Kick-off: six-legged remote control toy robot

Our customer is a toy brand that sells only online, to parents of children from five up. It wants a robot that walks about a table, lights its eyes, makes sounds and has arms that a child can pose. The hands are for looks and carry nothing. Most of the brand's returns are toys that fell, jammed or seemed deaf to their remote.

Plan for 100,000 sets a year. The set should sell at about 35 euros, so robot and remote may cost us 9 euros ex works, without cells.

What we need:
- Robot with its arms down: within 150 x 150 mm and 210 mm high, to suit the parcel.
- Robot, remote and cells together: under 500 g.
- Robot supply: 4.5 V from household cells, for at least 4 hours of walking.
- Walking: at least 15 mm/s on a smooth table, face first. It takes up any new heading within 2 seconds.
- Remote: seven commands, within 120 x 60 x 27 mm, keys under 3 N. It works at 4 m, from in front of the robot and from behind.
- Children will hold the legs and twist the body while it runs. Nothing may break or overheat.
- It should still walk after a 0.7 m fall from a table onto a hard floor.
- Indoor use, but it spends weeks in damp containers and warehouses.
- EN 71-1 and EN 62115. Cells are reached only with a tool, and the covers' fasteners stay with them.

We have our own tool room, presses, paint and pad-printing lines, a moulding hall for plastics and rubber, and sewing and packing lines. Board assemblers, die casters, spring winders and hardware dealers are all nearby.

# The design

**What the legs must carry**

I allow 370 g for the robot and 55 g for the remote, cells included. Six legs can work as two sets of three, so the robot always has a tripod under it. Each standing foot then carries 0.37 × 9.81 / 3 = 1.2 N.

Servos are the obvious way to move legs. Two for each leg makes twelve, and at about a euro each they cost more than the whole set may. The price leaves me small brushed motors and moulded gears.

With two motors I could drive the left and right legs separately and steer like a tank. With the leg stroke I arrive at below, the feet sweep 9.3 mm at 52 mm from the centre, or about 10 degrees per half turn of the cranks. At two turns a second a full circle takes about 9 s, and the brief allows 2. So one motor walks and the other turns the whole upper body on the chassis. The cranks ride in the upper body, so the legs always walk the way the face looks.

**Getting a step through a joint that turns endlessly**

Two frames ride on a pair of parallel cranks with 3 mm of throw, half a turn apart. They circle without tilting. Each has a stem down to a hub, and on each hub a drive plate holds the ball ends of three leg levers in tunnels. The hub turns inside the plate. A cross slide on two steel guide pins stops the plate from turning with the body. A crank for each leg would have to sit in the chassis, and the walking direction would no longer follow the face.

The lever's tail is 13.5 mm long and its outer arm 19 mm. The plate's circle therefore lifts each leg by 12.8 degrees either way and swings it by up to as much, and a foot rises 8.4 mm in all. A second link, 15.5 mm from the lever, keeps the leg upright.

The foot stands 21 mm outside its hip, so it swings up to 3 × 21 / 13.5 = 4.7 mm either way. Averaged over three legs at 120 degrees, half of that counts: 9.3 mm per crank turn, or 18.7 mm/s at 120 rpm. The feet swing round their hips instead of running straight, so they scrub.

**Torque, and a hand that holds on**

Lifting the body puts 1.2 × 19 / 13.5 = 1.7 N on each ball. Three balls on a 3 mm throw need 15 N mm. Scrubbing, at a friction of 0.5, adds at most 9 N mm. A size 130 motor through 3.3³ × 33/14 = 85 to 1 should give about 66 N mm at 0.5 A.

For turning, the upper body's 2.6 N on a ring of about 31 mm radius needs some 16 N mm at a friction of 0.2. The same three first stages and a 10-tooth pinion on an 80-tooth face gear make 287 to 1 and should give at least 150 N mm. A face gear lets the turning shaft lie parallel to all the others.

A blocked motor would cook, so the third wheel of each train is a clutch. A 6 N spring presses its grooves onto six sloping ridges. I expect it to slip at about 40 N mm, which is 94 N mm at the cranks and 320 N mm at the body. Even then a crank wheel's tooth sees only 94 / 8.25 = 11.4 N. Over a 3.6 mm face at module 0.5, with a form factor of 2.5, that is 16 MPa. The turning pinion's tooth sees 40 / 3 = 13.3 N over 3 mm at module 0.6, or about 21 MPa with a factor of 2.8. Damp nylon yields at about 40 MPa.

Both drives use the same gear case, cover, compound gears and clutch. That halves the number of tools for these pieces, which the cost aim needs.

**Plastics that rub, and damp air**

At 100,000 sets a year, every shaped plastic piece is injection moulded. The skin is ABS and the visor tinted polycarbonate. In the mechanism I mostly pair acetal with nylon where pieces slide: acetal crank wheels in nylon frames, an acetal clutch hub in a nylon wheel. Nylon swells in damp air, so each drive plate has 0.3 mm of end play on the hub and its key has 0.35 mm in the slide. Gear case and cover are glass-filled nylon, so that their bores keep their play. Levers, links and swivels are acetal on 2 mm steel pins.

**Everything electric goes upstairs**

No wire can cross an endless joint, so cells, boards, motors and speaker all ride in the upper body. The gearbox is 45 mm wide and fills the torso, so the cells go in the back of the helmet. That puts their weight high, over a tripod whose edges lie about 26 mm from the centre. Whether it tips with its arms forward isn't shown: the centre of gravity must be worked out, and the feet set wider if it comes near an edge.

Three cells give 4.5 V. Walking draws about 0.3 A. AAA cells of about 1 Ah last little over 3 hours; AA cells of about 2 Ah last over 6. I take AA. A stalled motor draws 1.25 A, so a 1.5 A resettable fuse protects the supply from a short, but not a motor that jams ahead of its clutch. So each motor needs a smaller one of its own, which isn't on the main board yet. It must hold 0.35 A, just above the 0.3 A of walking, and trip at 0.75 A, which a stalled motor draws down to 4.5 × 0.75 / 1.25 = 2.7 V. Tests must still show that it carries the walking current and trips before a stalled motor overheats, also on tired cells, which drive less current through it.

One infrared receiver sits behind the eye mask and a second looks backward from the crest. Leads run down the neck with enough slack to be plugged in while the helmet stands 50 mm open. Each kind has its own plug, so only the two motors' leads can be swapped.

**Arms and remote**

A posed arm must stay put. An arm of 9 g reaching 59 mm needs at most 5 N mm at the shoulder. Squeezed O-rings brake all the pivots; I estimate 30 N mm at the shoulder and 20 at the elbow. They hold at any angle, where detents would hold only in steps.

The remote is 24.4 mm thick over its keys with two AAA cells. AA cells would add 4 mm and pass the 27 mm limit. One silicone mat forms all seven keys.

**Putting it together**

The gearbox is closed round cranks and frames, then stands upside down. Ring gear, chassis, plate stacks, legs and base follow, each lying on the one before. The torso halves close round the gearbox and the arms' pegs, and the helmet closes round the neck. Four screws open the helmet again to reach the main board.

**Check against the brief**

- Size: met. About 136 mm across the legs at full reach, of 150, and 190 mm high, of 210. The remote is 108 x 53 x 24.4 mm, of 120 x 60 x 27.
- Mass: 425 g by estimate; to be weighed. The pieces' volumes suggest up to 50 g more, which leaves only 25 g: if the set weighs over 500 g, walls must be thinned.
- Supply: met, 4.5 V. Four hours of walking: to be tested; 2 Ah / 0.3 A gives over 6.
- Walking speed: missed on part-used cells; 18.7 mm/s before slip on fresh cells, to be tested. At 1.2 V a cell, less 1.1 V lost in the winding, it falls to 18.7 × 2.5 / 3.4 = 14 mm/s, under the 15 asked. The motor or its gearing must be made faster.
- New heading: to be tested; a full circle at 36 rpm takes 1.7 s, and half of one reaches any heading.
- Commands: seven keys are drawn; the firmware behind them isn't in the model and must be written. Key force: to be tested; I expect 2.3 N.
- Range of 4 m, front and back: to be tested.
- Held legs or body: to be tested, with the clutches' slip torque and the motors' fuses, which must first be added.
- Fall from a table: missed if it lands on one foot. The lever's neck is 3.8 mm square. With 80 N on the foot it sees 80 × 19 / 13.5 × 5.3 / 9.1 = 65 MPa, about where acetal yields. The fall brings 2.5 J, which 80 N absorbs only over 32 mm. A thicker neck needs a bigger ball and taller plates, and the two stacks already pass with 0.4 mm between them. Before release, the legs must be changed until a robot dropped on one foot walks on. I have yet to work out how a leg can give way under such a blow and come back, or pass it round the neck. The model still has the weak legs.
- Damp storage: to be tested.
- Safety standards: to be tested. Both cell covers need a screwdriver and keep their screws.
- Cost: not costed. Pieces, boards and assembly must be added up against the 9 euros before release.

Two more trade-offs remain. Moves are timed, with no sensor to correct them. And an arm clears the body all the way round only when it is spread.

design.py (build123d, millimetres) builds the pieces and their assembly, and ends with product, the parts list, where each made piece names the folder of its shop programs. Its other words: bodies: what moves as one, the first standing still; joins: how the copies of a body hold; joints: a tree, each at 0 in the pose drawn; stops: copies that meet at the end of a range; loops: pins that close a linkage; couples: gears, screws, belts and cables; cables: drawn only; order: each copy with the way it comes from, and how far; show: about six seconds of the product at work; beside: lies by the product; yearly: how many are made in a year; spec: the ratings, loads, sizes and flows of such a product; turn: leaves its place by turning; drives: what moves each axis; tools: tool points with their payload. Part 1 of 4:

FILE: design.py
"""A six-legged infrared toy robot and its remote.

Two frames ride on parallel cranks, half a turn apart. Each carries a drive plate that lifts and swings three legs.
The cranks belong to the upper body, so the robot walks the way that its face is turned.
"""

import functools
import math
from bisect import bisect
from itertools import accumulate

from build123d import *


# Mouldings and screws
WALL, RIB, DRAFT, CORE_DRAFT, SEAM_DRAFT, SHUT_OFF, PLAY = 1.6, 1.2, 0.7, 0.55, 2.5, 3, 0.2
COVE, ROOT = WALL / 2, WALL / 4  # the radius inside a corner of two walls, and at the root of a rib or boss
SCREW, SHORT, LONG, SCREW_HEAD, WASHER_HEAD = 2.2, 6.5, 9.5, 4.2, 5.6  # tapping screws for plastics
PILOT, CLEAR, BOSS, WELL, SEAT = 1.7, 2.5, 4.4, 4.8, 1.4  # pilot and clearance hole, boss, head's well and its floor
GATE_ROOM, GATE_FLAT = (1.2, 3), 0.4  # a relief for the vestige of a neighbour's gate, and a flat for a piece's own
SPIGOT, SPIGOT_PLAY, LAP = 1.2, 0.18, 1.2  # how far a boss, and a seam's lip, reach into the other half
CAPTIVE, WAIST, CAPTIVE_HOLE, RETRACT = 11.5, (1.5, 6.6), 1.75, 5.2  # the cell doors' screws: length, waist, the door's hole, and the room that their thread backs into
HUB_SCREW, HUB_PILOT, HIP_SHOULDER, HIP_THREAD = (1.7, 6, 3.3), 1.35, (3, 7.2), 4.8  # a small screw: size, length, head; the hips' shoulder screw
PIN, PIN_TIGHT, PIN_SEAT, PIN_FREE, LEG_PIN, AXLE, GUIDE_PIN = 2, 1.98, 2.05, 2.1, 16, 14, 40  # steel pins, their holes and lengths

# Legs: X along the pins, Y up, Z outward, from the upper knee pin
LEGS, HIP_R, UPPER_HIP, LOWER_HIP, LINK = 6, 31, 57.5, 42, 19
THROW, TAIL, TAIL_RISE, BALL, NECK, NECK_ROOT, NECK_END = 3, 13.5, 1, 5.8, 3.8, 4.4, 5.3  # the tail stands off the link's middle, which leaves room between the two drive plates
LIFT = math.degrees(math.asin(THROW / TAIL))
KNEE_R, KNEE_RISE, LINK_PITCH = HIP_R + LINK * math.cos(math.radians(LIFT)), LINK * THROW / TAIL, UPPER_HIP - LOWER_HIP
LEVELS = [hip + s * TAIL_RISE * math.cos(math.radians(LIFT)) for hip, s in ((UPPER_HIP, 1), (LOWER_HIP, -1))]  # of the balls, at mid stroke
LINK_H, FORK_W, FORK_GAP, FORK_ROOM, KNEE_W = 5.2, 17, 6.5, 4.1, 11.2
SOLE_Y, LEG_SEAM, LEG_CORNER, LEG_BACK = KNEE_RISE - UPPER_HIP, -32.5, 3.8, -4
LEG_CROWN = [(4, 7.3), (10, 5.4), (15, -0.8), (17.6, -9), (18, -17), (15.9, -32.5), (12.2, -43.3), (7, -50.5), (2.5, -52.8)]  # (Z, Y) down the middle
LEG_FLANK = [(4, 4.6), (8.4, 2.4), (12.4, -2.8), (14.7, -10), (15, -17), (12.6, -32.5), (9.2, -43.1), (5.6, -49.7), (2.5, -52.4)]  # and down each side
LEG_WIDTHS = [(12, 22.6), (-14, 22), (-56, 17)]  # (Y, width)
LEG_SLOTS, LEG_SLOT = (-19.6, -27.8), (12.4, 3.4)
CARRIER_W, CARRIER_BACK, CARRIER_FOOT, SHELL_SCREW_Y, FOOT_SCREW_Z = 15.6, 10.5, -32.1, sum(LEG_SLOTS) / 2, 2.5
CARRIER_RIM, SOLE, SOLE_PLUG, SOLE_BARB, SOLE_PLUGS = LEG_BACK + 0.4, (13, 4, 1.5), 1.8, 2.6, [(-4.4, 0), (4.4, 0)]
SWIVEL_D, SPIGOT_D, HIP_BOSS, HIP_BOSS_Z, RUN = 6.2, 3.4, 7, 66, 0.12  # RUN: the play of a journal
STOP, STOP_FIN = LIFT + 2, (5, 4)  # the links meet a fin on the swivel just past their stroke: its reach and width

# Chassis and base
DECK, FLANGE_R, CONE_TOP, CONE_FOOT, WINDOW, LINTEL = 72, 36.2, (33.3, 70), (28.6, 52), 20.6, 66.5
POST_R, POST_D, POST_FOOT, POST_ANGLES = 26, 4.9, 40.5, (60, 120, 240, 300)
BASE_RIM, BASE_FLOOR = (20.3, 33.2), (17.5, 26)
BRACKET, BRACKET_W, SOCKET_TOP = (35.2, 37.4), 6.6, 38.3  # the base's brackets under the swivels
GUIDE_R, GUIDE_TOP, GUIDE_BOSS, ROLLER, ROLLER_RIM = 21, 73, 69.5, 3.8, 5.6

# Drive plates, heights from the level of the lever balls
CHANNEL, PLATE_WALL, ARM_END, PLATE_DECK, PLATE_KEY = BALL + 0.15, 1.4, 21.3, (27.4, 29, 6), (24.4, 24.4, 4)
ROOF, PLATE_TOP = CHANNEL / 2, CHANNEL / 2 + PLATE_WALL
SLIDE, SLIDE_T, SLIDE_LEDGE, FORK_TIP, SLIDE_Z = (35, 40, 12), 2.2, 0.9, 26, PLATE_TOP + 0.05
HUB_R, HUB_FLANGE, WASHER_R, HUB_JOINT, HUB_SEAT, THRUST, HUB_SCREW_R = 11, 13.4, 13, -0.9, -2.4, -2.8, 8.4
PLATE_KEY_TOP, END_PLAY, KEY_PLAY = SLIDE_Z + SLIDE_LEDGE + 0.1, 0.25, 0.35  # the room over and beside the key, where the nylon swells in damp air
HUB_LIP, HUB_TOP = PLATE_KEY_TOP + END_PLAY, SLIDE_Z + SLIDE_T + 0.05
FRAME_T, FRAME_X, ECCENTRIC_R, STRAP, GUSSET = 3.6, 3.8, 4.4, 1.7, 16.8
STEM, STEM_R, STEM_TOP, STEM_CORE = (6.8, 4.8), 1.5, 14.5, 18  # along and across the way that it walks

# Gearbox: X backward, Y up, Z along the shafts. Walk: 3.3 ^ 3 x 33 / 14 = 85 to 1; turn: 3.3 ^ 3 x 8 = 287 to 1
MODULE, PINION, DRIVE_PINION, WHEEL, SHIFT, BACKLASH, PRESSURE = 0.5, 10, 14, 33, 0.3, 0.1, math.radians(20)
RING, RING_MODULE, RING_SHIFT, ROOT_FILLET = 80, 0.6, 0.35, 0.18  # the face gear and its pinion
CENTRES, CRANK_CENTRES, STAGE = MODULE * (PINION + WHEEL) / 2, MODULE * (DRIVE_PINION + WHEEL) / 2, WHEEL / PINION
RING_TOP, RING_BORE, RING_R, RING_TEETH, RING_DEPTH, PEG_R, PEG = 74.2, 22.9, 35, (23.3, 26.3), (73.55, 74.85), 32.9, 2.2
TABLE_TOP, TABLE_BORE, MOUNT, MOUNT_TOP = 77.4, 27, (25.3, 8.5), 81.4
CLUTCH = (0, 77.5)
CRANK_SPREAD = 7 * 360 / (DRIVE_PINION + WHEEL)  # whole teeth between the two meshes keep the cranks parallel
CRANK = (CRANK_CENTRES * math.sin(math.radians(CRANK_SPREAD)), CLUTCH[1] + CRANK_CENTRES * math.cos(math.radians(CRANK_SPREAD)))
MOTOR, MOTOR_CAN, MOTOR_SHAFT, MOTOR_LUG = (8.3, 106.5), (15, 20, 25), 9.5, (1.8, 12.6, -23.8)  # size 130 motor
FIRST = (MOTOR[0], MOTOR[1] - CENTRES)
_gap = math.dist(CLUTCH, FIRST)
_way = math.atan2(FIRST[1] - CLUTCH[1], FIRST[0] - CLUTCH[0]) + math.acos(_gap / 2 / CENTRES)
SECOND = (CLUTCH[0] + CENTRES * math.cos(_way), CLUTCH[1] + CENTRES * math.sin(_way))
CASE_IN, CASE_OUT, COVER_IN, COVER_OUT, CASE_TOP, CASE_W, CASE_EAR = 5.8, 7.3, 21, 22.5, 118.4, 40.8, (21.8, 80.5)
CASE_TIE, COVER_SCREWS, COVER_SEAT, SUNK_SCREW, SUNK_SEAT, STUB = (-16, 94.5), [(-16.4, 82), (16.4, 82)], 22, (6, 112.8), 20.6, 2.8
FIRST_Z, SECOND_Z, WHEEL_W, PINION_W, DISH, AXLE_Z, SLEEVE = 7.7, 10, 2, 3.6, 1, 6.6, 3.7
HEX, HEX_SHAFT, TURN_PINION_Z = 2, 19.5, 22.8
DOG_Z, DOG_R, DOG_H, CLUTCH_WEB, CLUTCH_BODY, COLLAR_T = 13.4, 4.2, 0.8, 1.7, 4.5, 1.5
CLUTCH_SPRING = (0.5, 6, 4.2, 8.2)  # wire, outside, fitted, free; the greased clutch slips at about 40 N mm

# Torso: X to the right, Y up, Z forward
SKIRT = [(34.9, 68.8), (37.4, 69.2), (38.2, 70), (38.2, 76.8), (37.2, 77.8), (34.2, 79)]  # (radius, height)
GROOVE = [(34.9, 67), (34.9, 70), (36.6, 70.4), (36.6, 76.3), (32.6, TABLE_TOP)]  # round the chassis flange and the turntable
TORSO = [(34.2, 79), (33.2, 97), (30.2, 125)]
PANELS, PANEL_BEND = [(23.9, 22.2, 134, 0.6), (19.6, 17.7, 120, 1.2)], (106, 22)  # the side panels: how far each step lies from the seam at the skirt and at its bend, the height that it aims for on the seam, and how proud it stands; the bend's height and radius
SHOULDER_Y, SHOULDER_R, SHOULDER_X, JOURNAL = 101.5, 8.6, 36.6, 5.8
PEG_END, PEG_CORE = 31.4, (2.6, 7.6)  # the shoulder peg's inner end, and the core in it
O_RING, O_RING_X, O_RING_SEAT = (8, 1), 33.9, (4.1, 4.9)  # bore and cord; the radii that squeeze it by a fifth
TORSO_SCREWS = [(x, y) for x in (-26.4, 26.4) for y in (89.5, 107.3)]
CHEST, COLLAR = [(4.2, 103.8, 3), (7.8, 115)], [(6.4, 0.7), (3.6, 1.4)]  # the insert's right corners; the collar's steps round it: width, height
CHEST_FLOOR, CHEST_PEGS, BUMP = 30.4, [(0, 107.5), (0, 112.5)], (-20, 81.8)
SPEAKER, SPEAKER_Y, SPEAKER_Z = (27, 4.6), 93.2, -27.4

# Helmet: X to the right, Y up from the neck, Z forward
NECK_Z, HEAD_TILT = 113, 8
HELMET = [(-2, 30.6, 30.8, 30.8, 2), (4, 33.8, 33.6, 33.6, 2.2), (10, 35.5, 35.6, 35.4, 2.45), (20, 36.6, 37.8, 37, 2.7), (34, 37, 39, 37.6, 2.8), (46, 36.7, 37.6, 36.4, 2.9),
          (55, 35.6, 34, 33.4, 3), (61, 33.3, 29.5, 29, 3), (65.5, 29.7, 24, 23.5, 3), (68.3, 24, 17.5, 17, 2.8), (70, 11, 7.5, 7.5, 2.4)]  # height, half width, front, back, fullness
CHEEK_Y, CHEEK = 32, [(28, 25), (35, 24), (39, 21), (40.6, 16), (41, 0)]  # (X, radius)
CREST_TOP, CREST_W = 76, (37.5, 26.4)
VISOR_W, VISOR_TOP, VISOR_CORNER, VISOR_FOOT, VISOR_BACK = 61, 66, 62, 4, 16
VISOR_TAB, VISOR_TABS = (4.6, 5, 1.5), [(s * (VISOR_W / 2 + 1), CHEEK_Y + t * 8) for s in (-1, 1) for t in (-1, 1)]
EYE_Y, EYE_X, PIXEL, PIXEL_PITCH = 35.4, 13.6, 3.5, 6.4
PIXELS = [(s * EYE_X + i * PIXEL_PITCH / 2, EYE_Y - j * PIXEL_PITCH) for s in (-1, 1) for i, j in ((-1, 0), (1, 0), (1, 1))]
DIFFUSER = (39, 12, 0.3)
MASK = [(VISOR_BACK - RIB, 28, 28.2, 4), (24, 26.5, 25.5, 3.2), (32, 22.5, 16, 2.8)]  # Z, half width, half height, fullness
MASK_Y, MASK_SCREWS, RECEIVER = 34, [(-34.3, CHEEK_Y), (34.3, CHEEK_Y)], (0, 22.5)
EYE_BOARD, EYE_BOARD_Z, EYE_SCREWS, BOARD_T = (42, 31), 24.5, [(-9, 44.5), (9, 44.5)], 1.2
MAIN_BOARD, MAIN_Y, MAIN_Z, MAIN_SCREWS = (46, 36), 35, 0, [(-19, 35), (19, 35)]
NECK_SCREWS, NECK_LUG, CREST_SCREWS = [(-26.4, 5.6), (26.4, 5.6)], (7, 3), [(-7.6, 71), (7.6, 71)]  # the lug's width and thickness
LAP_X, LAP_SPANS = 20, [(2.5, 23.5), (47.5, 71)]  # the lips along each side of the seam, below and above the ear
REAR_RECEIVER, RECEIVER_BODY, RECEIVER_LENS = (0, 70.6, -20.8), (5, 7, 2.8), (4, 2.5)  # TSOP38238 in the back of the crest; its lens: diameter, and distance from the top
EAR_Y, EAR_X, EAR_R, EAR_H, CAP_R, CAP_H, FIN_TOP, HOOK = 35.5, 41.1, 16.3, 5.9, 12, 9.6, 32, (8, 7.6)
EAR_GROOVE, CAP_TAB, CAP_TAB_Y = 2.8, 0.8, 10.45  # the depth of the groove under the ring; how far the cap's tabs reach under its rim, and their place
GATE_Y = EAR_Y - (CAP_R + EAR_R) / 2
JST = {"EH": (2.5, 6), "PH": (2, 6), "ZH": (1.5, 4.5)}  # pitch and height of each series of sockets
SOCKETS = {"battery": (-16, 48.5, "EH"), "switch": (-5.5, 48.5, "EH"), "eyes": (10, 48.5, "PH"), "turn": (-17, 21.5, "PH"), "speaker": (0, 21.5, "ZH"), "walk": (17, 21.5, "PH")}  # on the main board
EYE_SOCKET, RECEIVER_SOCKET, (SOCKET_PITCH, SOCKET_H), EYE_BOARD_Y = (0, 35), (0, 44.5), JST["PH"], MASK_Y - 1
AA, AA_PITCH, BAY, BAY_Y, BAY_FLOOR, LEDGE = (14.3, 50.3), 14.9, (55.6, 45), 33.5, -6.5, -23  # IEC R6 cells
DOOR_RIB_X, DOOR_TONGUE = 13, WELL / 2 + RIB + PLAY  # the door's two ribs, and the half width of the tongues that take its screws
DOOR_SCREWS, DOOR_SEATS = [(0, 6.8), (0, 60.2)], (LEDGE - SEAT - RETRACT, LEDGE - SEAT)  # the lower screw backs into the door, the upper into the helmet
SWITCH, SWITCH_AT, SWITCH_TRAVEL, SWITCH_KNOB = (10.6, 5, 5), (11, 5.4, -26.6), 2.4, 8
RIBBON, AA_RIBBON_X, AAA_RIBBON_X = (6, 0.1), 19, 10  # it lies under the cells and lifts them out
CONTACT_T, CONTACT_W, CONTACT_H, CONTACT_TAB, FOLD, BARB, CELL_SPRING = 0.4, 8, 9, (2, 6), (0.2, 1.4), 0.3, (0.4, 3.6, 4.5, 7)  # fold: radius, length; spring: wire, outside, fitted, free

# Arms: X forward, Y up the arm, Z outward from the seam
ARM_X, DRUM_R, ARM_IN, ARM_OUT, UPPER_ARM, FOREARM, CLAW_Y = 39.6, 11.6, -2.6, 8.6, 18, 20, 31
HINGE_Y, HINGE_Z, HINGE, HINGE_W, HINGE_STOP, ARM_SCREWS = 6, 2.8, (3.4, 13.6), 8.6, 5.5, [(-6.6, -2), (6.6, -2)]  # the pin, the peg's head, and the length of its stop face
ELBOW_R, TONGUE_T, PIVOT, FOREARM_SCREW = 5.5, 4, 7, (0, -11)
ARM_MID, SMALL_RING, ELBOW_RING, SQUEEZED, GLAND = (ARM_IN + ARM_OUT) / 2, (3.5, 1), (5.5, 1), 0.8, 1.3  # O-rings brake the pivots: their room across and along
CLAW_R, CLAW_BORE, CLAW_W, CLAW_GAP, CLAW_LIP = 10, 6, 11, 6.4, (1.2, 0.5)
WRIST, WRIST_L, WRIST_HEAD, WRIST_STUB = 6.4, 2, (8.6, 1.3), 3.6
SPREAD, ELBOW = 54, 106  # how far the arm spreads, and the elbow bends each way
POSE = {"left": (15, 0, 94, 0), "right": (94, 20, 60, 55)}  # shoulder, spread, elbow, wrist

# Remote: X across, Y from tail to nose, Z up
RIM_Z, KEY_DECK, KEY_TOP = 16, 22, 24.4
REMOTE_RIM = [(15.5, 0, 2.5), (26.5, 71, 9), (12.8, 107, 2)]
REMOTE_FLOOR = [(14.2, 1.5, 2.5), (20, 71, 9), (10, 101, 2)]
REMOTE_ROOF = [(0, 12.5, 2.5), (18, 13, 6.8), (33, 11.5, 7), (71, 11, 7), (100, 8.5, 6.6), (107, 8, 3)]  # Y, half width of the deck, height over the rim
WING, WING_STEP = [(25.6, 60), (23.4, 71, 8), (10.6, 100.3, 2.5)], 0.5  # the right corners of the raised panel on the nose
KEY, KEY_Y, KEY_PITCH, TAIL_KEY, TAIL_KEY_AT = (13.6, 9), 38, 11.3, (10.4, 11.4), (6.4, 23.5)
LAMP_Y, IR_LED_Y, LED_LEG, REMOTE_SCREWS, REMOTE_JOIN = 93, 99, 1.27, [(0, 6.2), (-15.8, 71), (15.8, 71)], 9
AAA, AAA_PITCH, AAA_BAY, AAA_BAY_Y, AAA_BAY_TOP, AAA_Z = (10.3, 44.3), 10.9, (22, 49.6), 36, 12.6, 7.2  # IEC R03 cells
LID, LID_Y, LID_SCREW, LID_TABS, LID_TAB = (24.6, 63.8), 37.5, (0, 65.4), (-7.4, 7.4), (5.4, 2.4, 1.5, 1.6)  # tab: width, reach, thickness, root
MAT_T, WEB, KEY_STROKE, PILL = 0.8, (0.5, 1.1, 3.7), 0.8, (4, 0.5)  # a key's web: thickness, run, rise; in 40 Shore A it buckles at about 2.3 N
KEY_BOARD, KEY_BOARD_Y, KEY_BOARD_SCREWS = (26, 89), 54, [(-8, 93), (8, 93)]
KEY_BOARD_TOP, TAB_SLOT = RIM_Z - 0.25, (2.6, 0.6)
TAB_SLOTS = [(s * AAA_PITCH / 2, AAA_BAY_Y - (AAA_BAY[1] - CONTACT_T) / 2) for s in (-1, 1)]  # the cells' end contacts are soldered into the board

SUB = Mode.SUBTRACT


# ---------------------------------------------------------------- sketches and features

def outline(*corners):
    """A sketch through corners (x, y); (x, y, r) is rounded."""
    face = Face(Wire.make_polygon([c[:2] for c in corners]))
    for c in corners:
        if len(c) > 2 and c[2]:
            face = face.fillet_2d(c[2], [face.vertices().sort_by_distance((c[0], c[1], 0))[0]])
    return face


def mirrored(*right):
    """A symmetric sketch from the corners of its right half, bottom to top."""
    return outline(*right, *[(-c[0], *c[1:]) for c in right[::-1] if c[0]])


def oblong(w, h, r=0, at=(0, 0)):
    return Pos(*at) * mirrored((w / 2, -h / 2, r), (w / 2, h / 2, r))


def disc(r, at=(0, 0)):
    return Pos(*at) * Face(Wire.make_circle(r))


def hexagon(flats):
    return outline(*[polar(flats / math.sqrt(3), 60 * k) for k in range(6)])


def polar(r, angle):
    return r * math.cos(math.radians(angle)), r * math.sin(math.radians(angle))


def slope(height, draft=DRAFT):
    return abs(height) * math.tan(math.radians(draft))


def prism(sketch, z0, z1, draft=DRAFT):
    """The sketch at z0, drawn to z1 and narrowing on the way."""
    solid = Solid.extrude(Pos(0, 0, z0) * sketch.face(), (0, 0, z1 - z0))
    sides = [f for f in solid.faces() if abs(f.normal_at().Z) < 1e-6]
    return solid.draft(sides, Plane((0, 0, z0), z_dir=(0, 0, z1 - z0)), draft) if draft else solid


def cone(d, z0, z1, at=(0, 0), draft=DRAFT):
    """d across at z0, narrowing toward z1."""
    base = Plane((*at, z0), z_dir=(0, 0, z1 - z0))
    return Solid.make_cone(d / 2, d / 2 - slope(z1 - z0, draft), abs(z1 - z0), base) if draft else Solid.make_cylinder(d / 2, abs(z1 - z0), base)


def turned(sketch, seam=0):
    """A sketch of (radius, z), revolved about Z."""
    return Solid.revolve(Rot(0, 0, seam) * (Plane.XZ * sketch), 360, Axis.Z)


def block(x0, x1, y0, y1, z0, z1):
    return Solid.make_box(abs(x1 - x0), abs(y1 - y0), abs(z1 - z0), Plane((min(x0, x1), min(y0, y1), min(z0, z1))))


def across(sketch, x0, x1):
    """A sketch of (y, z), drawn along X."""
    return Plane.YZ * prism(sketch, x0, x1, 0)


def pad(sketch, z0, z1, draft=DRAFT, mode=Mode.ADD):
    add(prism(sketch, z0, z1, draft), mode=mode)


def pocket(sketch, mouth, floor, draft=DRAFT):
    pad(sketch, mouth, floor, draft, SUB)


def coved(room, way, r=COVE):
    """A room whose floor, its widest face that looks this way along Z, is rounded into its walls."""
    return room.solid().fillet(r, max(room.faces(), key=lambda f: way * f.normal_at().Z * f.area).edges())


def rooted(sketch, tip, root, r=ROOT, draft=DRAFT):
    """A rib or boss, drafted from its tip, with a fillet onto the flat wall at root."""
    stem = prism(sketch, tip, root, -draft)
    foot = prism(grown(sketch, slope(tip - root, draft) + r + 0.1), root, root + math.copysign(PLAY, root - tip), 0)
    solid = (stem + foot).solid()
    return solid.fillet(r, next(w for f in solid.faces() for w in f.inner_wires()).edges())


def bosses(d, tip, root, places=((0, 0),), mode=Mode.ADD):
    """Round bosses, d across at the tip and drafted to the root."""
    add([cone(d, tip, root, at, -DRAFT) for at in places], mode=mode)


def holes(d, z0, z1, places=((0, 0),)):
    add([cone(d, z0, z1, at, 0) for at in places], mode=SUB)


def funnelled(d, mouth, floor, places=((0, 0),), lead=0.6, draft=0):
    """Holes with a lead-in."""
    add([cone(d, floor, mouth, at, -draft) for at in places], mode=SUB)
    add([cone(d + 2 * lead, mouth, mouth + math.copysign(lead, floor - mouth), at, 45) for at in places], mode=SUB)


def pegs(root, tip, places):
    """Locating pegs, with a lead-in."""
    neck = tip + math.copysign(0.4, root - tip)
    add([cone(PEG, z0, z1, at, draft) for at in places for z0, z1, draft in ((root, neck, 0), (neck, tip, 25))])


def spigots(places):
    """The ends of the front half's bosses, which enter the rear half's."""
    add([cone(BOSS, z0, z1, at, draft) for at in places for z0, z1, draft in ((0, 0.4 - SPIGOT, 0), (0.4 - SPIGOT, -SPIGOT, 30))])


def pilots(mouth, floor, places=((0, 0),)):
    """Drafted pilot holes for the tapping screws."""
    add([cone(PILOT + 0.08, mouth, floor, at, CORE_DRAFT) for at in places], mode=SUB)


def wells(seat, mouth, places, hole=CLEAR):
    """Counterbores for screw heads, with the clearance hole through their floor."""
    bosses(WELL, seat, mouth, places, SUB)
    holes(hole, seat, seat + math.copysign(SEAT + 1, seat - mouth), places)


def quadrant(a, b, n, lean=0.0):
    """Points at even steps along a half superellipse, from (a, 0) over (0, b) to (-a, 0)."""
    turns = [k * math.pi / 400 for k in range(401)]
    rise = [math.sin(t) ** (2 / n) if 0 < k < 400 else 0 for k, t in enumerate(turns)]
    fine = [Vector((a - lean * r) * math.copysign(abs(math.cos(t)) ** (2 / n), math.cos(t)), b * r) for t, r in zip(turns, rise)]
    run = [0, *accumulate((q - p).length for p, q in zip(fine, fine[1:]))]
    spots = [(bisect(run, s := run[-1] * k / 14) - 1, s) for k in range(1, 14)]
    return [fine[0], *(fine[i] + (fine[i + 1] - fine[i]) * ((s - run[i]) / (run[i + 1] - run[i])) for i, s in spots), fine[-1]], run[-1] / 14


def arch(a, b, n):
    """Half of a full section, leaning in from its ends for draft."""
    lean = slope(b, 1.5)
    points, step = quadrant(a, b, n, lean)
    curve = Edge.make_spline(points, [Vector(-lean, way * b).normalized() * step for way in (1, -1)], parameters=list(range(15)), scale=False)
    return Wire([curve, Edge.make_line(points[-1], points[0])])


def squircle(a, b, n):
    points = quadrant(a, b, n)[0]
    return Wire([Edge.make_spline([*points[:-1], *(-p for p in points[:-1])], periodic=True, parameters=list(range(29)))])


def even(rows, count):
    """Rows at even steps, on curves through the given ones."""
    steps = [math.hypot(b[0] - a[0], b[1] - a[1], b[2] - a[2]) for a, b in zip(rows, rows[1:])]
    rates = [[(v - u) / h for u, v in zip(a, b)] for a, b, h in zip(rows, rows[1:], steps)]
    slopes = [rates[0], *([(p * k + q * h) / (h + k) for p, q in zip(a, b)] for a, b, h, k in zip(rates, rates[1:], steps, steps[1:])), rates[-1]]
    out = []
    for i in range(count):
        s, k = i * sum(steps) / (count - 1), 0
        while k < len(steps) - 1 and s > steps[k]:
            s, k = s - steps[k], k + 1
        t, h = s / steps[k], steps[k]
        out.append([(1 + 2 * t) * (1 - t) ** 2 * a + t * (1 - t) ** 2 * h * p + t * t * (3 - 2 * t) * b + t * t * (t - 1) * h * q for a, b, p, q in zip(rows[k], rows[k + 1], slopes[k], slopes[k + 1])])
    return out


def moved_in(points, inset):
    """The points of a clockwise curve, moved inward."""
    ways = [Vector(*points[min(k + 1, len(points) - 1)]) - Vector(*points[max(k - 1, 0)]) for k in range(len(points))]
    return [(p[0] + inset * w.Y / w.length, p[1] - inset * w.X / w.length) for p, w in zip(points, ways)]


def grown(sketch, by):
    return Face(sketch.face().outer_wire().offset_2d(by))


# ---------------------------------------------------------------- helmet

UPRIGHT = Plane.XZ.location  # from a shell's own axes to the robot's
HEAD = Pos(0, 0, NECK_Z) * Rot(-HEAD_TILT, 0, 0) * UPRIGHT


@functools.cache
def helmet_skin(side, inset=0.0):
    """The front (1) or rear (-1) half of the helmet's dome, reaching a little past the seam."""
    past, top, wires = 1 + inset / 2, HELMET[-1][0], []
    for y, half, front, back, n in even(HELMET, 17):
        depth, turn = front if side > 0 else back, max(0, (y - 46) / (top - 46))
        inward = inset * (1 + 0.1 * (y < 10) - 0.8 * turn ** 3)
        wires.append(Pos(0, y - inset * turn ** 2 - inset * (y < -1) / 4, -side * past) * Rot(side * 90, 0, 0) * arch(half - inward, depth - inward + past, n))
    return Solid.make_loft(wires)


def cheek(inset):
    p = moved_in(CHEEK, inset)
    start, apex = (CHEEK[0][0] - inset, p[0][1]), (CHEEK[-1][0] - inset, 0)
    rim = Wire([Edge.make_line(apex, (start[0], 0)), Edge.make_line((start[0], 0), start), Edge.make_line(start, p[1]), Edge.make_three_point_arc(*p[1:4]), Edge.make_line(p[3], apex)])
    return Pos(0, CHEEK_Y) * Solid.revolve(Rot(-20, 0, 0) * Face(rim), 360, Axis.X)


def crest_front(inset):
    """The side view of the crest."""
    return across(outline((58 - inset, 29.4 - inset), (CREST_TOP + 4, 13 - 1.3 * inset), (CREST_TOP + 4, -3 + 2 * inset), (71 - inset, -20 + inset / 2, 20), (58 - inset, -28.5 + 1.3 * inset)), -25, 25)


def crest(side, inset):
    face = mirrored((CREST_W[0] / 2 - inset, 64 - inset), (CREST_W[1] / 2 - 0.8 * inset, CREST_TOP - 0.6 - inset, 3.6 - inset), (0, CREST_TOP + 0.3 - inset, 60))
    return prism(face, -side * (0.5 + inset), side * 30, 1.5) & crest_front(inset)


def cheeks(side, inset):
    half = block(-60, 60, -9, 90, -side * (0.3 + inset / 2), side * 50)
    return both_sides((Pos(CHEEK[-1][0], 0) * Rot(0, -side * DRAFT, 0) * Pos(-CHEEK[-1][0], 0) * cheek(inset)) & half)


@functools.cache
def helmet_body(side, inset=0.0):
    """Dome, cheeks and crest as one solid; with an inset, the room inside."""
    with BuildPart() as body:
        add(helmet_skin(side, inset))
        add(cheeks(side, inset))
        add(crest(side, inset))
    return body.part


def above_neck(side):
    """All that lies on one side of the helmet's seam and above the neck."""
    return across(outline((0, 0), (slope(50, SEAM_DRAFT), side * 50), (90, side * 50), (90, 0)), -60, 60)


def visor_outline(inset=0.0):
    w, foot = VISOR_W / 2 - inset, VISOR_FOOT + inset
    return mirrored((0, foot - 0.9, 90), (w + 0.2, foot + 2.6, 13 - inset), (w - 0.6, VISOR_CORNER - inset, 2.6 - inset), (0, VISOR_TOP + 2.6 - inset, 112 - 4 * inset))


def ear_notch(side):
    """The window in the seam that the ears' hooks pass through."""
    return across(mirrored((HOOK[1] + WALL + 0.3, -side), (HOOK[1] + WALL, side * (HOOK[0] / 2 + 0.1))), 37.2, 46).moved(Pos(0, EAR_Y))


def gate_land(side):
    """A flat on the cheek for the gate, whose vestige stands in the groove under the ear ring."""
    return prism(oblong(1.2, 1.6, 0, (CHEEK[-1][0] - 0.6, GATE_Y)), 0, side * 2)


def both_sides(solid):
    return [solid, solid.mirror(Plane.YZ)]


def seam_lip(inset, play):
    """The inner half of the helmet's wall along each side of the seam, drawn backward: a lip on the front half, a rebate in the rear one."""
    inside = lambda depth: Solid.extrude(Pos(0, 0, play) * section(helmet_body(1, depth), Plane.XY, mode=Mode.PRIVATE).face(), (0, 0, -LAP - 2 * play))
    band = inside(inset - play) if play else inside(inset) - inside(WALL)
    return [band & block(s * (LAP_X - 2 * play), s * 45, y0 - 2 * play, y1 + 2 * play, 1, -3) for y0, y1 in LAP_SPANS for s in (-1, 1)]


def make_helmet_front():
    with BuildPart() as room:
        add(helmet_body(1, WALL))
        bosses(BOSS, 0, 30, NECK_SCREWS + CREST_SCREWS, SUB)
        bosses(BOSS, VISOR_BACK - RIB - 4, 30, MASK_SCREWS, SUB)
        add([prism(oblong(7, RIB, 0, (x + math.copysign(3.5, x), y)), 0.5, 30, -CORE_DRAFT) for x, y in NECK_SCREWS], mode=SUB)  # ties to the wall
        add([prism(oblong(3.6, 5, 0, (x, y + 2.5)), 0.5, 30, -CORE_DRAFT) for x, y in CREST_SCREWS], mode=SUB)
        add([prism(oblong(7, RIB, 0, (x + math.copysign(2, x), y)), VISOR_BACK + VISOR_TAB[2], 32, -CORE_DRAFT) for x, y in VISOR_TABS], mode=SUB)  # ledges for the visor's tabs
    with BuildPart() as shell:
        add(helmet_body(1))
        for s in (-1, 1):  # the two pads beside the crest
            add(Pos(s * 20.5, 67.1) * Rot(0, 0, -s * 11) * prism(oblong(7.4, 2.6, 1.2), 9, 18.6, 2.5))
        add(room.part, mode=SUB)
        add(above_neck(1), mode=Mode.INTERSECT)
        pocket(visor_outline(), VISOR_BACK - 3, 45)
        add(prism(mirrored((13.4, 67.4), (11, 73.4, 2.4)), 30, 12, 0) - crest_front(0.45), mode=SUB)  # the panel in the crest
        for y, floor in ((50.4, 8.4), (47.2, 13)):  # the gills on each cheek
            add(both_sides(Pos(39, y) * Rot(0, 0, -55) * prism(oblong(5.4, 1, 0.45), floor, 26, -2)), mode=SUB)
        add(both_sides(ear_notch(1)), mode=SUB)
        add(gate_land(1))
        add(seam_lip(WALL / 2, 0))
        spigots(CREST_SCREWS)
        pilots(0, LONG - 1, NECK_SCREWS)
        pilots(-SPIGOT, LONG - 1, CREST_SCREWS)
        pilots(VISOR_BACK - RIB - 4, VISOR_BACK + 1, MASK_SCREWS)
    return shell.part


def door_tongues(grow):
    tongue = DOOR_TONGUE + grow
    return oblong(2 * tongue, 2 * (DOOR_SCREWS[1][1] - BAY_Y + tongue), tongue - 0.4, (0, BAY_Y))


def door_outline(grow=0.0):
    w, h, tongue = BAY[0] / 2 + RIB + grow, BAY[1] / 2 + RIB + grow, DOOR_TONGUE + grow
    reach, r = DOOR_SCREWS[1][1] - BAY_Y + tongue, max(COVE - grow, 0)
    return Pos(0, BAY_Y) * mirrored((tongue, -reach, tongue - 0.4), (tongue, -h, r), (w, -h, 3.4 + grow), (w, h, 3.4 + grow), (tongue, h, r), (tongue, reach, tongue - 0.4))


def contact_places(bay, pitch, cells):
    """Along a cell bay's two ends (side, across): the bridges, and the plus and minus contact."""
    row = [(k - (cells - 1) / 2) * pitch for k in range(cells)]
    return [((-1) ** k, (row[k] + row[k + 1]) / 2) for k in range(cells - 1)], [(-1, row[0]), ((-1) ** (cells - 1), row[-1])]


def contact_rails(bay, pitch, cells, depth):
    """Rails on a bay's end walls, with the grooves that the contacts slide down. X along the cells, Z up from the bay's floor.
    They stand 0.7 proud of the contacts: a cell's button reaches past them, and the flat end of a reversed cell does not."""
    bridges, ends = contact_places(bay, pitch, cells)
    with BuildPart() as rails:
        for (side, y), w in [(b, CONTACT_W + pitch) for b in bridges] + [(e, CONTACT_W) for e in ends]:
            with Locations(Pos(0, y) * Rot(0, 0, 90 - 90 * side)):
                for s in (-1, 1):
                    pad(oblong(2.3, 2.1, 0, (bay[0] / 2, s * (w / 2 + 0.4))), -0.5, depth, CORE_DRAFT)
        for (side, y), w in [(b, CONTACT_W + pitch) for b in bridges] + [(e, CONTACT_W) for e in ends]:
            add(block(side * (bay[0] / 2 - CONTACT_T - 0.05), side * bay[0] / 2, y - w / 2 + 0.04, y + w / 2 - 0.04, depth - CONTACT_H, depth + 1), mode=SUB)
    return rails.part


def tab_slots(bay, pitch, cells):
    """The holes in a bay's floor for the end contacts' solder tabs, and for the bridges' tabs that are folded over behind it."""
    return [prism(oblong(1.4, CONTACT_TAB[0] + 1, 0, (side * (bay[0] / 2 - 0.7), y)), -3, COVE, 0) for places in contact_places(bay, pitch, cells) for side, y in places]


AA_BAY = Pos(0, BAY_Y, BAY_FLOOR) * Rot(0, 180, 0)
AA_AXIS = AA[0] / 2 + 0.2


def receiver_outline(grow=0.0):
    x, y, _ = REAR_RECEIVER
    return oblong(RECEIVER_BODY[0] + 2 * grow, RECEIVER_BODY[1] + 2 * grow, grow if grow > 0.5 else 0, (x, y + RECEIVER_LENS[1] - RECEIVER_BODY[1] / 2))


def make_helmet_rear():
    ledge = prism(oblong(BAY[0] + 2 * (RIB + WALL), BAY[1] + 2 * (RIB + WALL), 0, (0, BAY_Y)), LEDGE + WALL, -45, -DRAFT)  # the cell bay
    with BuildPart() as room:
        add(helmet_skin(-1, WALL) - ledge)
        fillet(room.edges().sort_by(lambda e: e.center().Z)[:2], RIB / 2)
        add([solid - ledge for solid in (*cheeks(-1, WALL), crest(-1, WALL))])
        pad(door_tongues(WALL), LEDGE + WALL, -45, -DRAFT, SUB)
        add(rooted(oblong(BAY[0] + 2 * RIB, BAY[1] + 2 * RIB, 1 + RIB, (0, BAY_Y)), BAY_FLOOR + WALL, LEDGE + WALL, RIB / 2), mode=SUB)
        for d, seat, at in zip((BOSS, CLEAR + 2 * RIB), DOOR_SEATS, DOOR_SCREWS):
            bosses(d, seat + CAPTIVE + 1, LEDGE, [at], SUB)
        pad(oblong(3, 3, 0, (0, BAY_Y + BAY[1] / 2 + 2)), DOOR_SEATS[1] + CAPTIVE, LEDGE, -DRAFT, SUB)
        bosses(WELL + 2 * RIB, -NECK_LUG[1], -40, NECK_SCREWS, SUB)
        add([prism(oblong(6, 5, 0, (x, y + 2.5)), BAY_FLOOR + WALL - 0.5, -40, -CORE_DRAFT) for x, y in NECK_SCREWS], mode=SUB)
        bosses(WELL + 2 * RIB, 0, -40, CREST_SCREWS, SUB)
        add([rooted(disc(BOSS / 2, at), MAIN_Z, BAY_FLOOR + WALL) for at in MAIN_SCREWS], mode=SUB)
        add([rooted(oblong(RIB, 24, 0.5, at), MAIN_Z - 2.4, BAY_FLOOR + WALL) for at in MAIN_SCREWS], mode=SUB)
        pad(oblong(SWITCH[0] + 2 * RIB, SWITCH[1] + 2 * RIB + 1, 0, (SWITCH_AT[0], SWITCH_AT[1] + 0.5)), SWITCH_AT[2] + SWITCH[2], -40, -DRAFT, SUB)
    with BuildPart() as shell:
        add(helmet_body(-1))
        pad(receiver_outline(RIB + 0.1), REAR_RECEIVER[2] - RIB, -8, -DRAFT)
        add(room.part, mode=SUB)
        add(above_neck(-1), mode=Mode.INTERSECT)
        pocket(receiver_outline(0.05), REAR_RECEIVER[2], -8, -CORE_DRAFT)
        holes(RECEIVER_LENS[0] + 0.3, REAR_RECEIVER[2], REAR_RECEIVER[2] - RIB, [REAR_RECEIVER[:2]])
        pocket(door_outline(0.15), LEDGE, -45, -DRAFT)
        pocket(oblong(*GATE_ROOM, 0.4, (BAY[0] / 2 + RIB, BAY_Y)), LEDGE, -45, -DRAFT)
        add(coved(prism(oblong(*BAY, 1, (0, BAY_Y)), BAY_FLOOR, LEDGE - 1, -DRAFT), 1), mode=SUB)
        add(AA_BAY * contact_rails(BAY, AA_PITCH, 3, AA_AXIS + CONTACT_H / 2))
        add([AA_BAY * rooted(oblong(30, RIB, 0.5, (0, s * AA_PITCH / 2)), 2.6, 0) for s in (-1, 1)])
        add([AA_BAY * slot for slot in tab_slots(BAY, AA_PITCH, 3)], mode=SUB)
        add(cone(CLEAR + 0.1, LEDGE, LEDGE + RETRACT, DOOR_SCREWS[1], CORE_DRAFT), mode=SUB)
        for seat, at in zip(DOOR_SEATS, DOOR_SCREWS):
            pilots(seat + WAIST[1], seat + CAPTIVE + 1, [at])
        pilots(MAIN_Z, BAY_FLOOR + 0.6, MAIN_SCREWS)
        wells(-NECK_LUG[1] - SEAT, -40, NECK_SCREWS)
        wells(-WALL - SEAT, -40, CREST_SCREWS)
        holes(BOSS + SPIGOT_PLAY, 0, -SPIGOT - 0.1, CREST_SCREWS)
        pocket(oblong(SWITCH[0] + 0.05, SWITCH[1] + 0.05, 0, SWITCH_AT[:2]), SWITCH_AT[2], SWITCH_AT[2] + SWITCH[2] + 1, -DRAFT)
        pocket(oblong(SWITCH[0] - 0.6, SWITCH[1] - 0.4, 1, SWITCH_AT[:2]), SWITCH_AT[2] - RIB, -40, -DRAFT)
        pocket(oblong(3.4 + SWITCH_TRAVEL, 3.4, 0, SWITCH_AT[:2]), SWITCH_AT[2], SWITCH_AT[2] - RIB, 0)
        add(both_sides(ear_notch(-1)), mode=SUB)
        add(gate_land(-1))
        add(seam_lip(WALL / 2, 0.1), mode=SUB)
    return shell.part


def make_battery_door():
    w, h, inner, outer, r = BAY[0] / 2 - PLAY, BAY[1] / 2 - PLAY, DOOR_RIB_X - RIB / 2, DOOR_RIB_X + RIB / 2, COVE + 0.4
    middle, side = (Pos(0, BAY_Y) * plan for plan in (oblong(2 * inner, 2 * h, r), outline((outer, -h, r), (w, -h, 2.2), (w, h, 2.2), (outer, h, r))))
    with BuildPart() as door:
        add(helmet_skin(-1))
        pad(door_outline(), LEDGE, -45, DRAFT, Mode.INTERSECT)
        middle, side = (coved(helmet_skin(-1, WALL) & prism(plan, LEDGE, -45), -1) for plan in (middle, side))
        add([middle, *both_sides(side)], mode=SUB)  # three pockets, with two ribs between them
        for seat, at in zip(DOOR_SEATS, DOOR_SCREWS):
            wells(seat, -45, [at], CAPTIVE_HOLE)
        add(cone(CLEAR + 0.1, LEDGE, LEDGE - RETRACT, DOOR_SCREWS[0], CORE_DRAFT), mode=SUB)
        for x in (-DOOR_RIB_X, DOOR_RIB_X):  # feet that keep the cells down
            add([prism(oblong(RIB, 5, 0, (x, BAY_Y + k * AA_PITCH)), LEDGE, BAY_FLOOR - AA[0] - 0.4) for k in (-1, 0, 1)])
    return door.part


def make_visor():
    with BuildPart() as room:
        add(helmet_skin(1, WALL))
        pad(visor_outline(0.15 + RIB), VISOR_BACK - 3, 45, DRAFT, Mode.INTERSECT)
    with BuildPart() as visor:
        add(helmet_skin(1))
        pad(visor_outline(0.15 + slope(3)), VISOR_BACK, 45, DRAFT, Mode.INTERSECT)
        for at in VISOR_TABS:
            pad(oblong(*VISOR_TAB[:2], 0.8, at), VISOR_BACK, VISOR_BACK + VISOR_TAB[2], 0)
        add(coved(room.part, 1), mode=SUB)
    return visor.part


def mask_dome(inset):
    return Solid.make_loft([Pos(0, MASK_Y, z - inset * (0.5 + k / 4)) * squircle(a - inset, b - inset * (1.1 - k / 4), n) for k, (z, a, b, n) in enumerate(MASK)])


def make_eye_mask():
    """Its blue is a dye that passes infrared, so the front receiver needs no window and sees as wide as its lens does."""
    back, front = MASK[0][0], MASK[-1][0]
    with BuildPart() as mask:
        pad(visor_outline(0.4), back, VISOR_BACK, 0)
        for x, y in MASK_SCREWS:
            w, seat, s = VISOR_W / 2, back - 4, math.copysign(1, x)
            foot = outline(*[(s * u, z) for u, z in ((w - 1.4, seat - SEAT), (abs(x) + 2.8, seat - SEAT), (abs(x) + 2.8, seat), (w + 0.1, seat), (w, VISOR_BACK), (w - 1.55, VISOR_BACK))])
            add(Pos(0, y) * (Plane.XZ * prism(foot, -5, 5, 0)))
        add(mask_dome(0))
        add(mask_dome(1.4), mode=SUB)
        bosses(BOSS, EYE_BOARD_Z, front - 1, EYE_SCREWS)
        pilots(EYE_BOARD_Z, front - 1.4, EYE_SCREWS)
        holes(CLEAR, back - 7, back, MASK_SCREWS)
        add([prism(oblong(PIXEL, PIXEL, 0, at), front - 2, front + 1, 0) for at in PIXELS], mode=SUB)
    return mask.part


def make_diffuser():
    with BuildPart() as sheet:
        with BuildSketch():
            RectangleRounded(*DIFFUSER[:2], 1.5)
        extrude(amount=DIFFUSER[2])
    return sheet.part


def hook_windows():
    return [prism(oblong(HOOK[0] + 0.6, 2.2, 0, (0, s * (HOOK[1] + WALL + 0.95))), SEAT, -2.5) for s in (-1, 1)]


def gate_windows():
    """Hidden under the cap, they take the vestige of its gate, whichever way round it goes in."""
    return [prism(oblong(2.6, GATE_ROOM[1] + 0.6, 0.4, (s * (CAP_R + 0.6), 0)), 0, EAR_GROOVE, SHUT_OFF) for s in (-1, 1)]


def make_ear_ring():
    w, reach = HOOK
    with BuildPart() as ear:
        add(turned(outline((0, 0), (EAR_R, 0), (EAR_R - 0.1, 3.6, 2), (EAR_R - 3, EAR_H), (CAP_R + 0.15, EAR_H), (CAP_R + 0.05, SEAT), (0, SEAT))))
        fin = mirrored((6.5, EAR_R - 2.2), (2.6, FIN_TOP, 1))
        add(prism(fin, 0, 2.6) & across(outline((12, -1), (FIN_TOP + 1, -1), (FIN_TOP + 1, 0.2), (12, 2.8)), -9, 9))
        add(prism(fin, 0, -4.4) & across(outline((EAR_R - 0.8, 0), (19.8, -4.4), (FIN_TOP + 1, -4.4), (FIN_TOP + 1, 0)), -9, 9))
        pocket(mirrored((3.6, 21), (1.5, FIN_TOP - 1.5, 0.6)), -4.4, -1)
        add(turned(outline((CAP_R + 1.3, 0), (EAR_R - 1.4, 0), (EAR_R - 1.6, EAR_GROOVE), (CAP_R + 1.4, EAR_GROOVE))), mode=SUB)
        for s in (-1, 1):  # hooks behind the helmet's wall, each under its window
            pad(oblong(w, 2 * WALL, 0, (0, s * (reach + WALL))), 0, -3.8)
        add(hook_windows() + gate_windows(), mode=SUB)
        holes(CLEAR, 0, SEAT)
    return ear.part


def dome(r, base, rim, top):
    edges = [Edge.make_line((0, base), (r, base)), Edge.make_line((r, base), (r - 0.1, rim)), Edge.make_spline([(r - 0.1, rim), (0.72 * r, rim + 0.68 * (top - rim)), (0, top)], [(-0.35, 1), (-1, 0)]), Edge.make_line((0, top), (0, base))]
    return turned(Face(Wire(edges)))


def make_ear_cap():
    with BuildPart() as cap:
        add(dome(CAP_R - 0.05, SEAT, EAR_H, CAP_H))
        add(dome(CAP_R - 1.45, SEAT - 1, EAR_H - 0.5, CAP_H - 1.4), mode=SUB)
        bosses(BOSS, SEAT, CAP_H - 1)
        for s in (-1, 1):  # two tabs stand in the windows of the ring's hooks, and keep it from turning with its screw
            tab = oblong(HOOK[0], RIB, 0.4, (0, s * CAP_TAB_Y))
            pad(tab, SEAT, SEAT - CAP_TAB, SHUT_OFF)
            add(prism(tab, SEAT, EAR_H + 1.2, -DRAFT) & dome(CAP_R - 0.75, SEAT, EAR_H, CAP_H - 0.7))
        pilots(SEAT, SHORT + 1)
    return cap.part


# ---------------------------------------------------------------- torso

def round_y(wire):
    return Solid.revolve(Rot(0, 7, 0) * Face(wire), 360, Axis.Y)


def torso_wall(grow, foot):
    """The torso as a solid of revolution: the points of foot, then its curved wall."""
    arc = [(r + grow, y) for r, y in TORSO]
    arc[0] = foot[-1] if foot else arc[0]
    low = [(0, arc[2][1]), (0, (foot or arc)[0][1]), *(foot or arc[:1])]
    return round_y(Wire([*Wire.make_polygon([arc[2], *low], close=False).edges(), Edge.make_three_point_arc(*arc)]))


def shoulder(profile):
    return both_sides(Pos(0, SHOULDER_Y) * Solid.revolve(Rot(-20, 0, 0) * profile, 360, Axis.X))


def below_neck(side):
    """All that lies on one side of the torso's seam and under the helmet."""
    return across(outline((60, 0), (NECK_Z, 0), (NECK_Z + side * slope(45, HEAD_TILT + side * SEAM_DRAFT), side * 45), (60, side * 45)), -50, 50)


def torso_half(side, room, trim=()):
    """What the two halves share: wall, skirt, side panels and the shoulders' bearings."""
    bore = (JOURNAL + RUN) / 2
    with BuildPart() as half:
        add(torso_wall(0, SKIRT))
        for foot, bend, top, proud in PANELS:  # each step's flank faces the way that the mould opens, so its edge is blunt
            panel = across(outline((78.4, 0), (78.4 + slope(foot, 1), side * foot), (PANEL_BEND[0], side * bend, PANEL_BEND[1]), (top, 0)), 0, 45)
            add(both_sides(torso_wall(proud, [(TORSO[0][0] + proud, 78)]) & panel))
        add(shoulder(outline((29, 0), (29, SHOULDER_R + 0.3), (SHOULDER_X - 0.2, SHOULDER_R, 2.8), (SHOULDER_X, 0))))
        for feature in trim:
            add(feature)
        add(room, mode=SUB)
        add(below_neck(side), mode=Mode.INTERSECT)
        add(shoulder(outline((30.4, 0), (30.4, bore), (O_RING_X - 0.9, bore), (O_RING_X - 0.8, O_RING_SEAT[1]), (O_RING_X + 0.8, O_RING_SEAT[1]), (O_RING_X + 0.9, bore), (40, bore), (40, 0))), mode=SUB)
    return half.part


def chest_outline(grow):
    (x0, y0, r), (x1, y1) = CHEST
    return mirrored((x0 + 0.75 * grow, y0 - grow, r + 0.8 * grow), (x1 + 1.05 * grow, y1 + grow, 0.8))


def make_torso_front():
    with BuildPart() as room:
        add(torso_wall(-WALL, GROOVE))
        bosses(BOSS, 0, 30, TORSO_SCREWS, SUB)
        add([prism(oblong(11.5, RIB, 0, (math.copysign(COVER_OUT + PLAY + 6, x), y)), 0.5, 26, -CORE_DRAFT) for x, y in TORSO_SCREWS], mode=SUB)  # ribs that hold the gearbox
        pad(chest_outline(RIB), CHEST_FLOOR - 1.4, 36, -DRAFT, SUB)
    collar = [prism(chest_outline(grow), 22, 37, 3) & torso_wall(proud, None) for grow, proud in COLLAR]
    oval = Solid.make_loft([Wire.make_ellipse(a, b, Plane.XY.offset(z)) for a, b, z in ((5, 2.5, -1), (4.4, 2.1, 0.2), (2.6, 0.8, 0.9))]) - prism(oblong(12, 0.5), 0.4, 1, -20)
    with BuildPart() as shell:
        add(torso_half(1, room.part, [*collar, Pos(0, BUMP[1]) * Rot(0, math.degrees(math.asin(BUMP[0] / TORSO[0][0])), 0) * Pos(0, 0, TORSO[0][0] - 0.2) * oval]))
        pocket(chest_outline(0.1), CHEST_FLOOR, 37, -DRAFT)
        pocket(oblong(*GATE_ROOM[::-1], 0.4, (0, DECK + 0.9)), 30, GROOVE[-2][0] + 0.35, 0)
        holes(PEG + RUN, CHEST_FLOOR, CHEST_FLOOR - 2, CHEST_PEGS)
        spigots(TORSO_SCREWS)
        pilots(-SPIGOT, LONG - 1, TORSO_SCREWS)
    return shell.part


def neck_lug():
    """The lug that the helmet's lower screws clamp, with a gusset at its root, in the torso's axes."""
    (x, y), (w, t) = NECK_SCREWS[1], NECK_LUG
    plan = prism(outline((x - w / 2, -1.4), (x + w / 2, -1.4), (x + w / 2, y + 3.2, 2.5), (x - w / 2, y + 3.2, 2.5)), 0, -2 * t)
    return UPRIGHT.inverse() * HEAD * (plan & across(outline((-2, 0), (-2, -t - 1.6), (0, -t - 1.6), (1.6, -t), (y + 4, -t), (y + 4, 0)), 0, 40))

def make_torso_rear():
    with BuildPart() as room:
        add(torso_wall(-WALL, GROOVE))
        bosses(WELL + 2 * RIB, 0, -30, TORSO_SCREWS, SUB)
        bosses(SPEAKER[0] + 2 * RIB, SPEAKER_Z + 2.4, -36, [(0, SPEAKER_Y)], SUB)
        add(both_sides(prism(oblong(NECK_LUG[0] + 3.4, 8, 0, (NECK_SCREWS[1][0] + 1.6, TORSO_SCREWS[1][1] + 4)), 0, -30, -CORE_DRAFT)), mode=SUB)  # the lugs' feet
    with BuildPart() as shell:
        add(torso_half(-1, room.part))
        add([lug & block(-40, 40, 100, 130, 0, -9) for lug in both_sides(neck_lug())])
        holes(CLEAR + 0.3, 1, -5, [(x, NECK_Z + y * math.cos(math.radians(HEAD_TILT)) - slope(NECK_LUG[1] / 2, HEAD_TILT)) for x, y in NECK_SCREWS])
        wells(-WALL - SEAT, -40, TORSO_SCREWS)
        holes(BOSS + SPIGOT_PLAY, 0, -SPIGOT - 0.1, TORSO_SCREWS)
        holes(SPEAKER[0] + 0.1, SPEAKER_Z, SPEAKER_Z + 3, [(0, SPEAKER_Y)])
        add(cone(SPEAKER[0] - 2.4, SPEAKER_Z + 1, -36, (0, SPEAKER_Y)) & torso_wall(-WALL - 0.05, None), mode=SUB)
        holes(1.8, SPEAKER_Z, -38, [(x, SPEAKER_Y + y) for r, n in ((0, 1), (4.2, 6), (8.4, 12)) for x, y in (polar(r, 360 / n * k) for k in range(n))])  # the speaker's grille
    return shell.part


def make_chest_insert():
    with BuildPart() as insert:
        pad(chest_outline(0), CHEST_FLOOR, 37, 2)
        add(torso_wall(COLLAR[-1][1] + 0.2, None), mode=Mode.INTERSECT)
        pegs(CHEST_FLOOR, CHEST_FLOOR - 2.6, CHEST_PEGS)
    return insert.part


# ---------------------------------------------------------------- arms

def make_shoulder_peg():
    """X along the shoulder's axis, Y up, Z along the hinge. The upper arm's lid lands on the slanting face of its head when the arm is spread."""
    r, flange = JOURNAL / 2, [(O_RING_X - 0.75, JOURNAL / 2), (O_RING_X - 0.7, O_RING_SEAT[0]), (O_RING_X + 0.7, O_RING_SEAT[0]), (O_RING_X + 0.75, JOURNAL / 2)]
    hinge, end = (ARM_X + HINGE_Z, HINGE_Y), ARM_X + 4.6
    heel, toe = [(Pos(*hinge) * Rot(0, 0, SPREAD) * Pos(-HINGE_Z, y)).position for y in (0, -HINGE_STOP)]
    back = Vector(*polar(WALL, SPREAD))
    stop, rib = outline(*[(p.X, p.Y) for p in (heel, toe, toe + back, heel + back)]), outline(hinge, (toe.X, toe.Y + 1), (toe.X + back.X, toe.Y + back.Y), (toe.X + back.X, HINGE_Y, 2), (hinge[0] + 1.8, HINGE_Y + 1.8))
    with BuildPart() as peg:
        add(Solid.revolve(outline((PEG_END, 0), (PEG_END, r - 0.3), (PEG_END + 0.3, r), *flange, (end, r, 1.2), (end, 0)), 360, Axis.X))
        for s in (-1, 1):
            pad(outline((ARM_X - 1, 0), (end - 0.6, 0), (toe.X, toe.Y + 1), hinge, (ARM_X + 0.4, HINGE_Y - 1)), 0, s * (r - 0.1), 0)
            pad(stop, 0, s * HINGE_W / 2)
            pad(rib, 0, s * WALL / 2, 0)
            add(cone(2 * HINGE_Z - 0.1, 0, s * HINGE_W / 2, hinge))
            add(cone(HINGE[0], 0, s * HINGE[1] / 2, hinge, 0))
            add(cone(2, s * r, s * 0.8, (ARM_X + 1.6, 1.2), 2), mode=SUB)
        add(Plane.YZ * cone(PEG_CORE[0], PEG_END, PEG_END + PEG_CORE[1], draft=CORE_DRAFT), mode=SUB)
    return peg.part


HINGE_CHEEK = HINGE_W / 2 + SQUEEZED  # the ribs that carry the pin, and squeeze an O-ring on each side of the peg's head


def make_upper_arm_outer():
    seat, deep = HINGE[0] / 2 + 0.05, HINGE[1] / 2 + PLAY
    with BuildPart() as arm:
        add(turned(outline((0, 0), (DRUM_R, 0), (DRUM_R - 0.2, ARM_OUT - 0.3, 1.6), (0, ARM_OUT))))
        pad(mirrored((ELBOW_R - 0.2, -UPPER_ARM - ELBOW_R + 0.2, ELBOW_R - 0.3), (ELBOW_R - 0.2, -DRUM_R + 2)), 0, TONGUE_T)
        add(turned(outline((0, 0), (DRUM_R - 1.4, 0), (DRUM_R - 1.6, ARM_OUT - 1.7), (0, ARM_OUT - 1.5))), mode=SUB)
        add(both_sides(prism(outline((HINGE_CHEEK + 0.03, HINGE_Y - 3.6), (DRUM_R, HINGE_Y - 3.6), (DRUM_R, DRUM_R), (HINGE_CHEEK + 0.03, DRUM_R)), 0, ARM_OUT - 1, -CORE_DRAFT) & cone(2 * DRUM_R - 1, 0, ARM_OUT)))
        add(across(mirrored((seat + 0.05, -1), (seat, HINGE_Z), (seat, HINGE_Z + seat, seat - 0.05)), -deep, deep).moved(Pos(0, HINGE_Y)), mode=SUB)
        add(Plane.XZ * prism(mirrored((HINGE_CHEEK + 0.5, 0), (HINGE_CHEEK - 0.1, 1)), -HINGE_Y - 2.6, 3.7 - HINGE_Y, 0), mode=SUB)  # a lead-in for the O-rings
        bosses(BOSS, SEAT - 0.4, ARM_OUT - 1, ARM_SCREWS)
        pilots(SEAT - 0.4, SHORT + 0.5, ARM_SCREWS)
        bosses(PIVOT + 0.08, 0, TONGUE_T, [(0, -UPPER_ARM)], SUB)
        add(cone(PIVOT + 0.8, TONGUE_T, TONGUE_T - 0.6, (0, -UPPER_ARM), 32), mode=SUB)
    return arm.part


def make_upper_arm_inner():
    with BuildPart() as lid:
        add(turned(outline((0, 0), (DRUM_R, 0), (DRUM_R - 0.1, ARM_IN + 0.8), (DRUM_R - 0.9, ARM_IN), (0, ARM_IN))))
        pad((disc(DRUM_R - 1.5) - disc(DRUM_R - 1.5 - RIB)) & oblong(14, 6, 0, (0, 3 - DRUM_R)), 0, 1, 0)  # a lip in the drum, and a post under each end of the pin
        add(both_sides(block(HINGE_CHEEK + 0.1, HINGE[1] / 2, HINGE_Y - HINGE[0] / 2, HINGE_Y + HINGE[0] / 2, 0, HINGE_Z - HINGE[0] / 2 - 0.05)))
        pocket(disc(DRUM_R - 2.2) - oblong(30, 12, 0, (0, 10)), ARM_IN, ARM_IN + 0.6, 0)
        add(across(outline((HINGE_Y + 1.6, ARM_IN), (DRUM_R - 1, -0.9), (DRUM_R - 1, 0), (DRUM_R + 1, 0), (DRUM_R + 1, ARM_IN)), -DRUM_R, DRUM_R), mode=SUB)  # the facet that lets the arm spread
        add([cone(PIVOT - 0.6, 0, SEAT - 0.4, at, 40) for at in ARM_SCREWS])
        wells(-0.4, ARM_IN, ARM_SCREWS)
        pocket(oblong(JOURNAL + 0.4, 18, 2, (0, 5.6)), ARM_IN, 0, 0)
    return lid.part


def forearm_skin(side):
    with BuildPart() as skin:
        pad(mirrored((ELBOW_R + 0.4, -FOREARM, 0.6), (ELBOW_R, ELBOW_R, ELBOW_R - 0.2)), 0, side * (ARM_OUT - ARM_MID), 1)
        chamfer(skin.faces().sort_by(Axis.Z)[-1 if side > 0 else 0].edges(), 0.5)
    return skin.part


TONGUE_FACES = {1: TONGUE_T - ARM_MID + 0.1, -1: -ARM_MID - 0.1}
PIVOT_SPLIT = SEAT - ARM_MID  # where the two halves' bosses close solid


def tongue_room(side):
    return prism(mirrored((0, -ELBOW_R - 0.1), (9, -ELBOW_R - 3), (9, 9)), 0, TONGUE_FACES[side], 0)


def wrist_seat():
    """The bearing of the claw's neck, the groove for its head, and the gland of its O-ring."""
    neck, head, gland, top = WRIST / 2 + 0.05, WRIST_HEAD[0] / 2 + 0.15, WRIST_STUB / 2 + SQUEEZED, WRIST_L + WRIST_HEAD[1] + 0.15
    corners = [(0, -1), (neck + 0.4, -1), (neck + 0.4, 0), (neck, 0.4), (neck, WRIST_L), (head, WRIST_L + 0.03), (head, top - 0.03), (gland, top), (gland, top + GLAND), (0, top + GLAND + 0.05)]
    return Pos(0, -FOREARM) * Solid.revolve(outline(*corners), 360, Axis.Y)


def forearm_half(side):
    """A half of the forearm, with the room for the upper arm's tongue and the seat of the claw's peg."""
    with BuildPart() as half:
        add(forearm_skin(side))
        add(tongue_room(side), mode=SUB)
        pocket(oblong(8.4, 5.9, 0.8, (0, FOREARM_SCREW[1] - 0.25)), 0, side * (ARM_OUT - ARM_MID - 1.4))
        add(wrist_seat(), mode=SUB)
    return half.part


def make_forearm_outer():
    with BuildPart() as arm:
        add(forearm_half(1))
        add([cone(PIVOT, TONGUE_FACES[1], PIVOT_SPLIT + GLAND, draft=0), cone(ELBOW_RING[0], PIVOT_SPLIT + GLAND, PIVOT_SPLIT, draft=0)])
        bosses(BOSS, PIVOT_SPLIT, 4.5, [FOREARM_SCREW])
        pilots(PIVOT_SPLIT, PIVOT_SPLIT + SHORT - SEAT + 0.9, [(0, 0), FOREARM_SCREW])
        add(turned(outline((2.4, 5.7), (2.5, 2.8), (3.7, 2.8), (3.8, 5.7))), mode=SUB)
    return arm.part
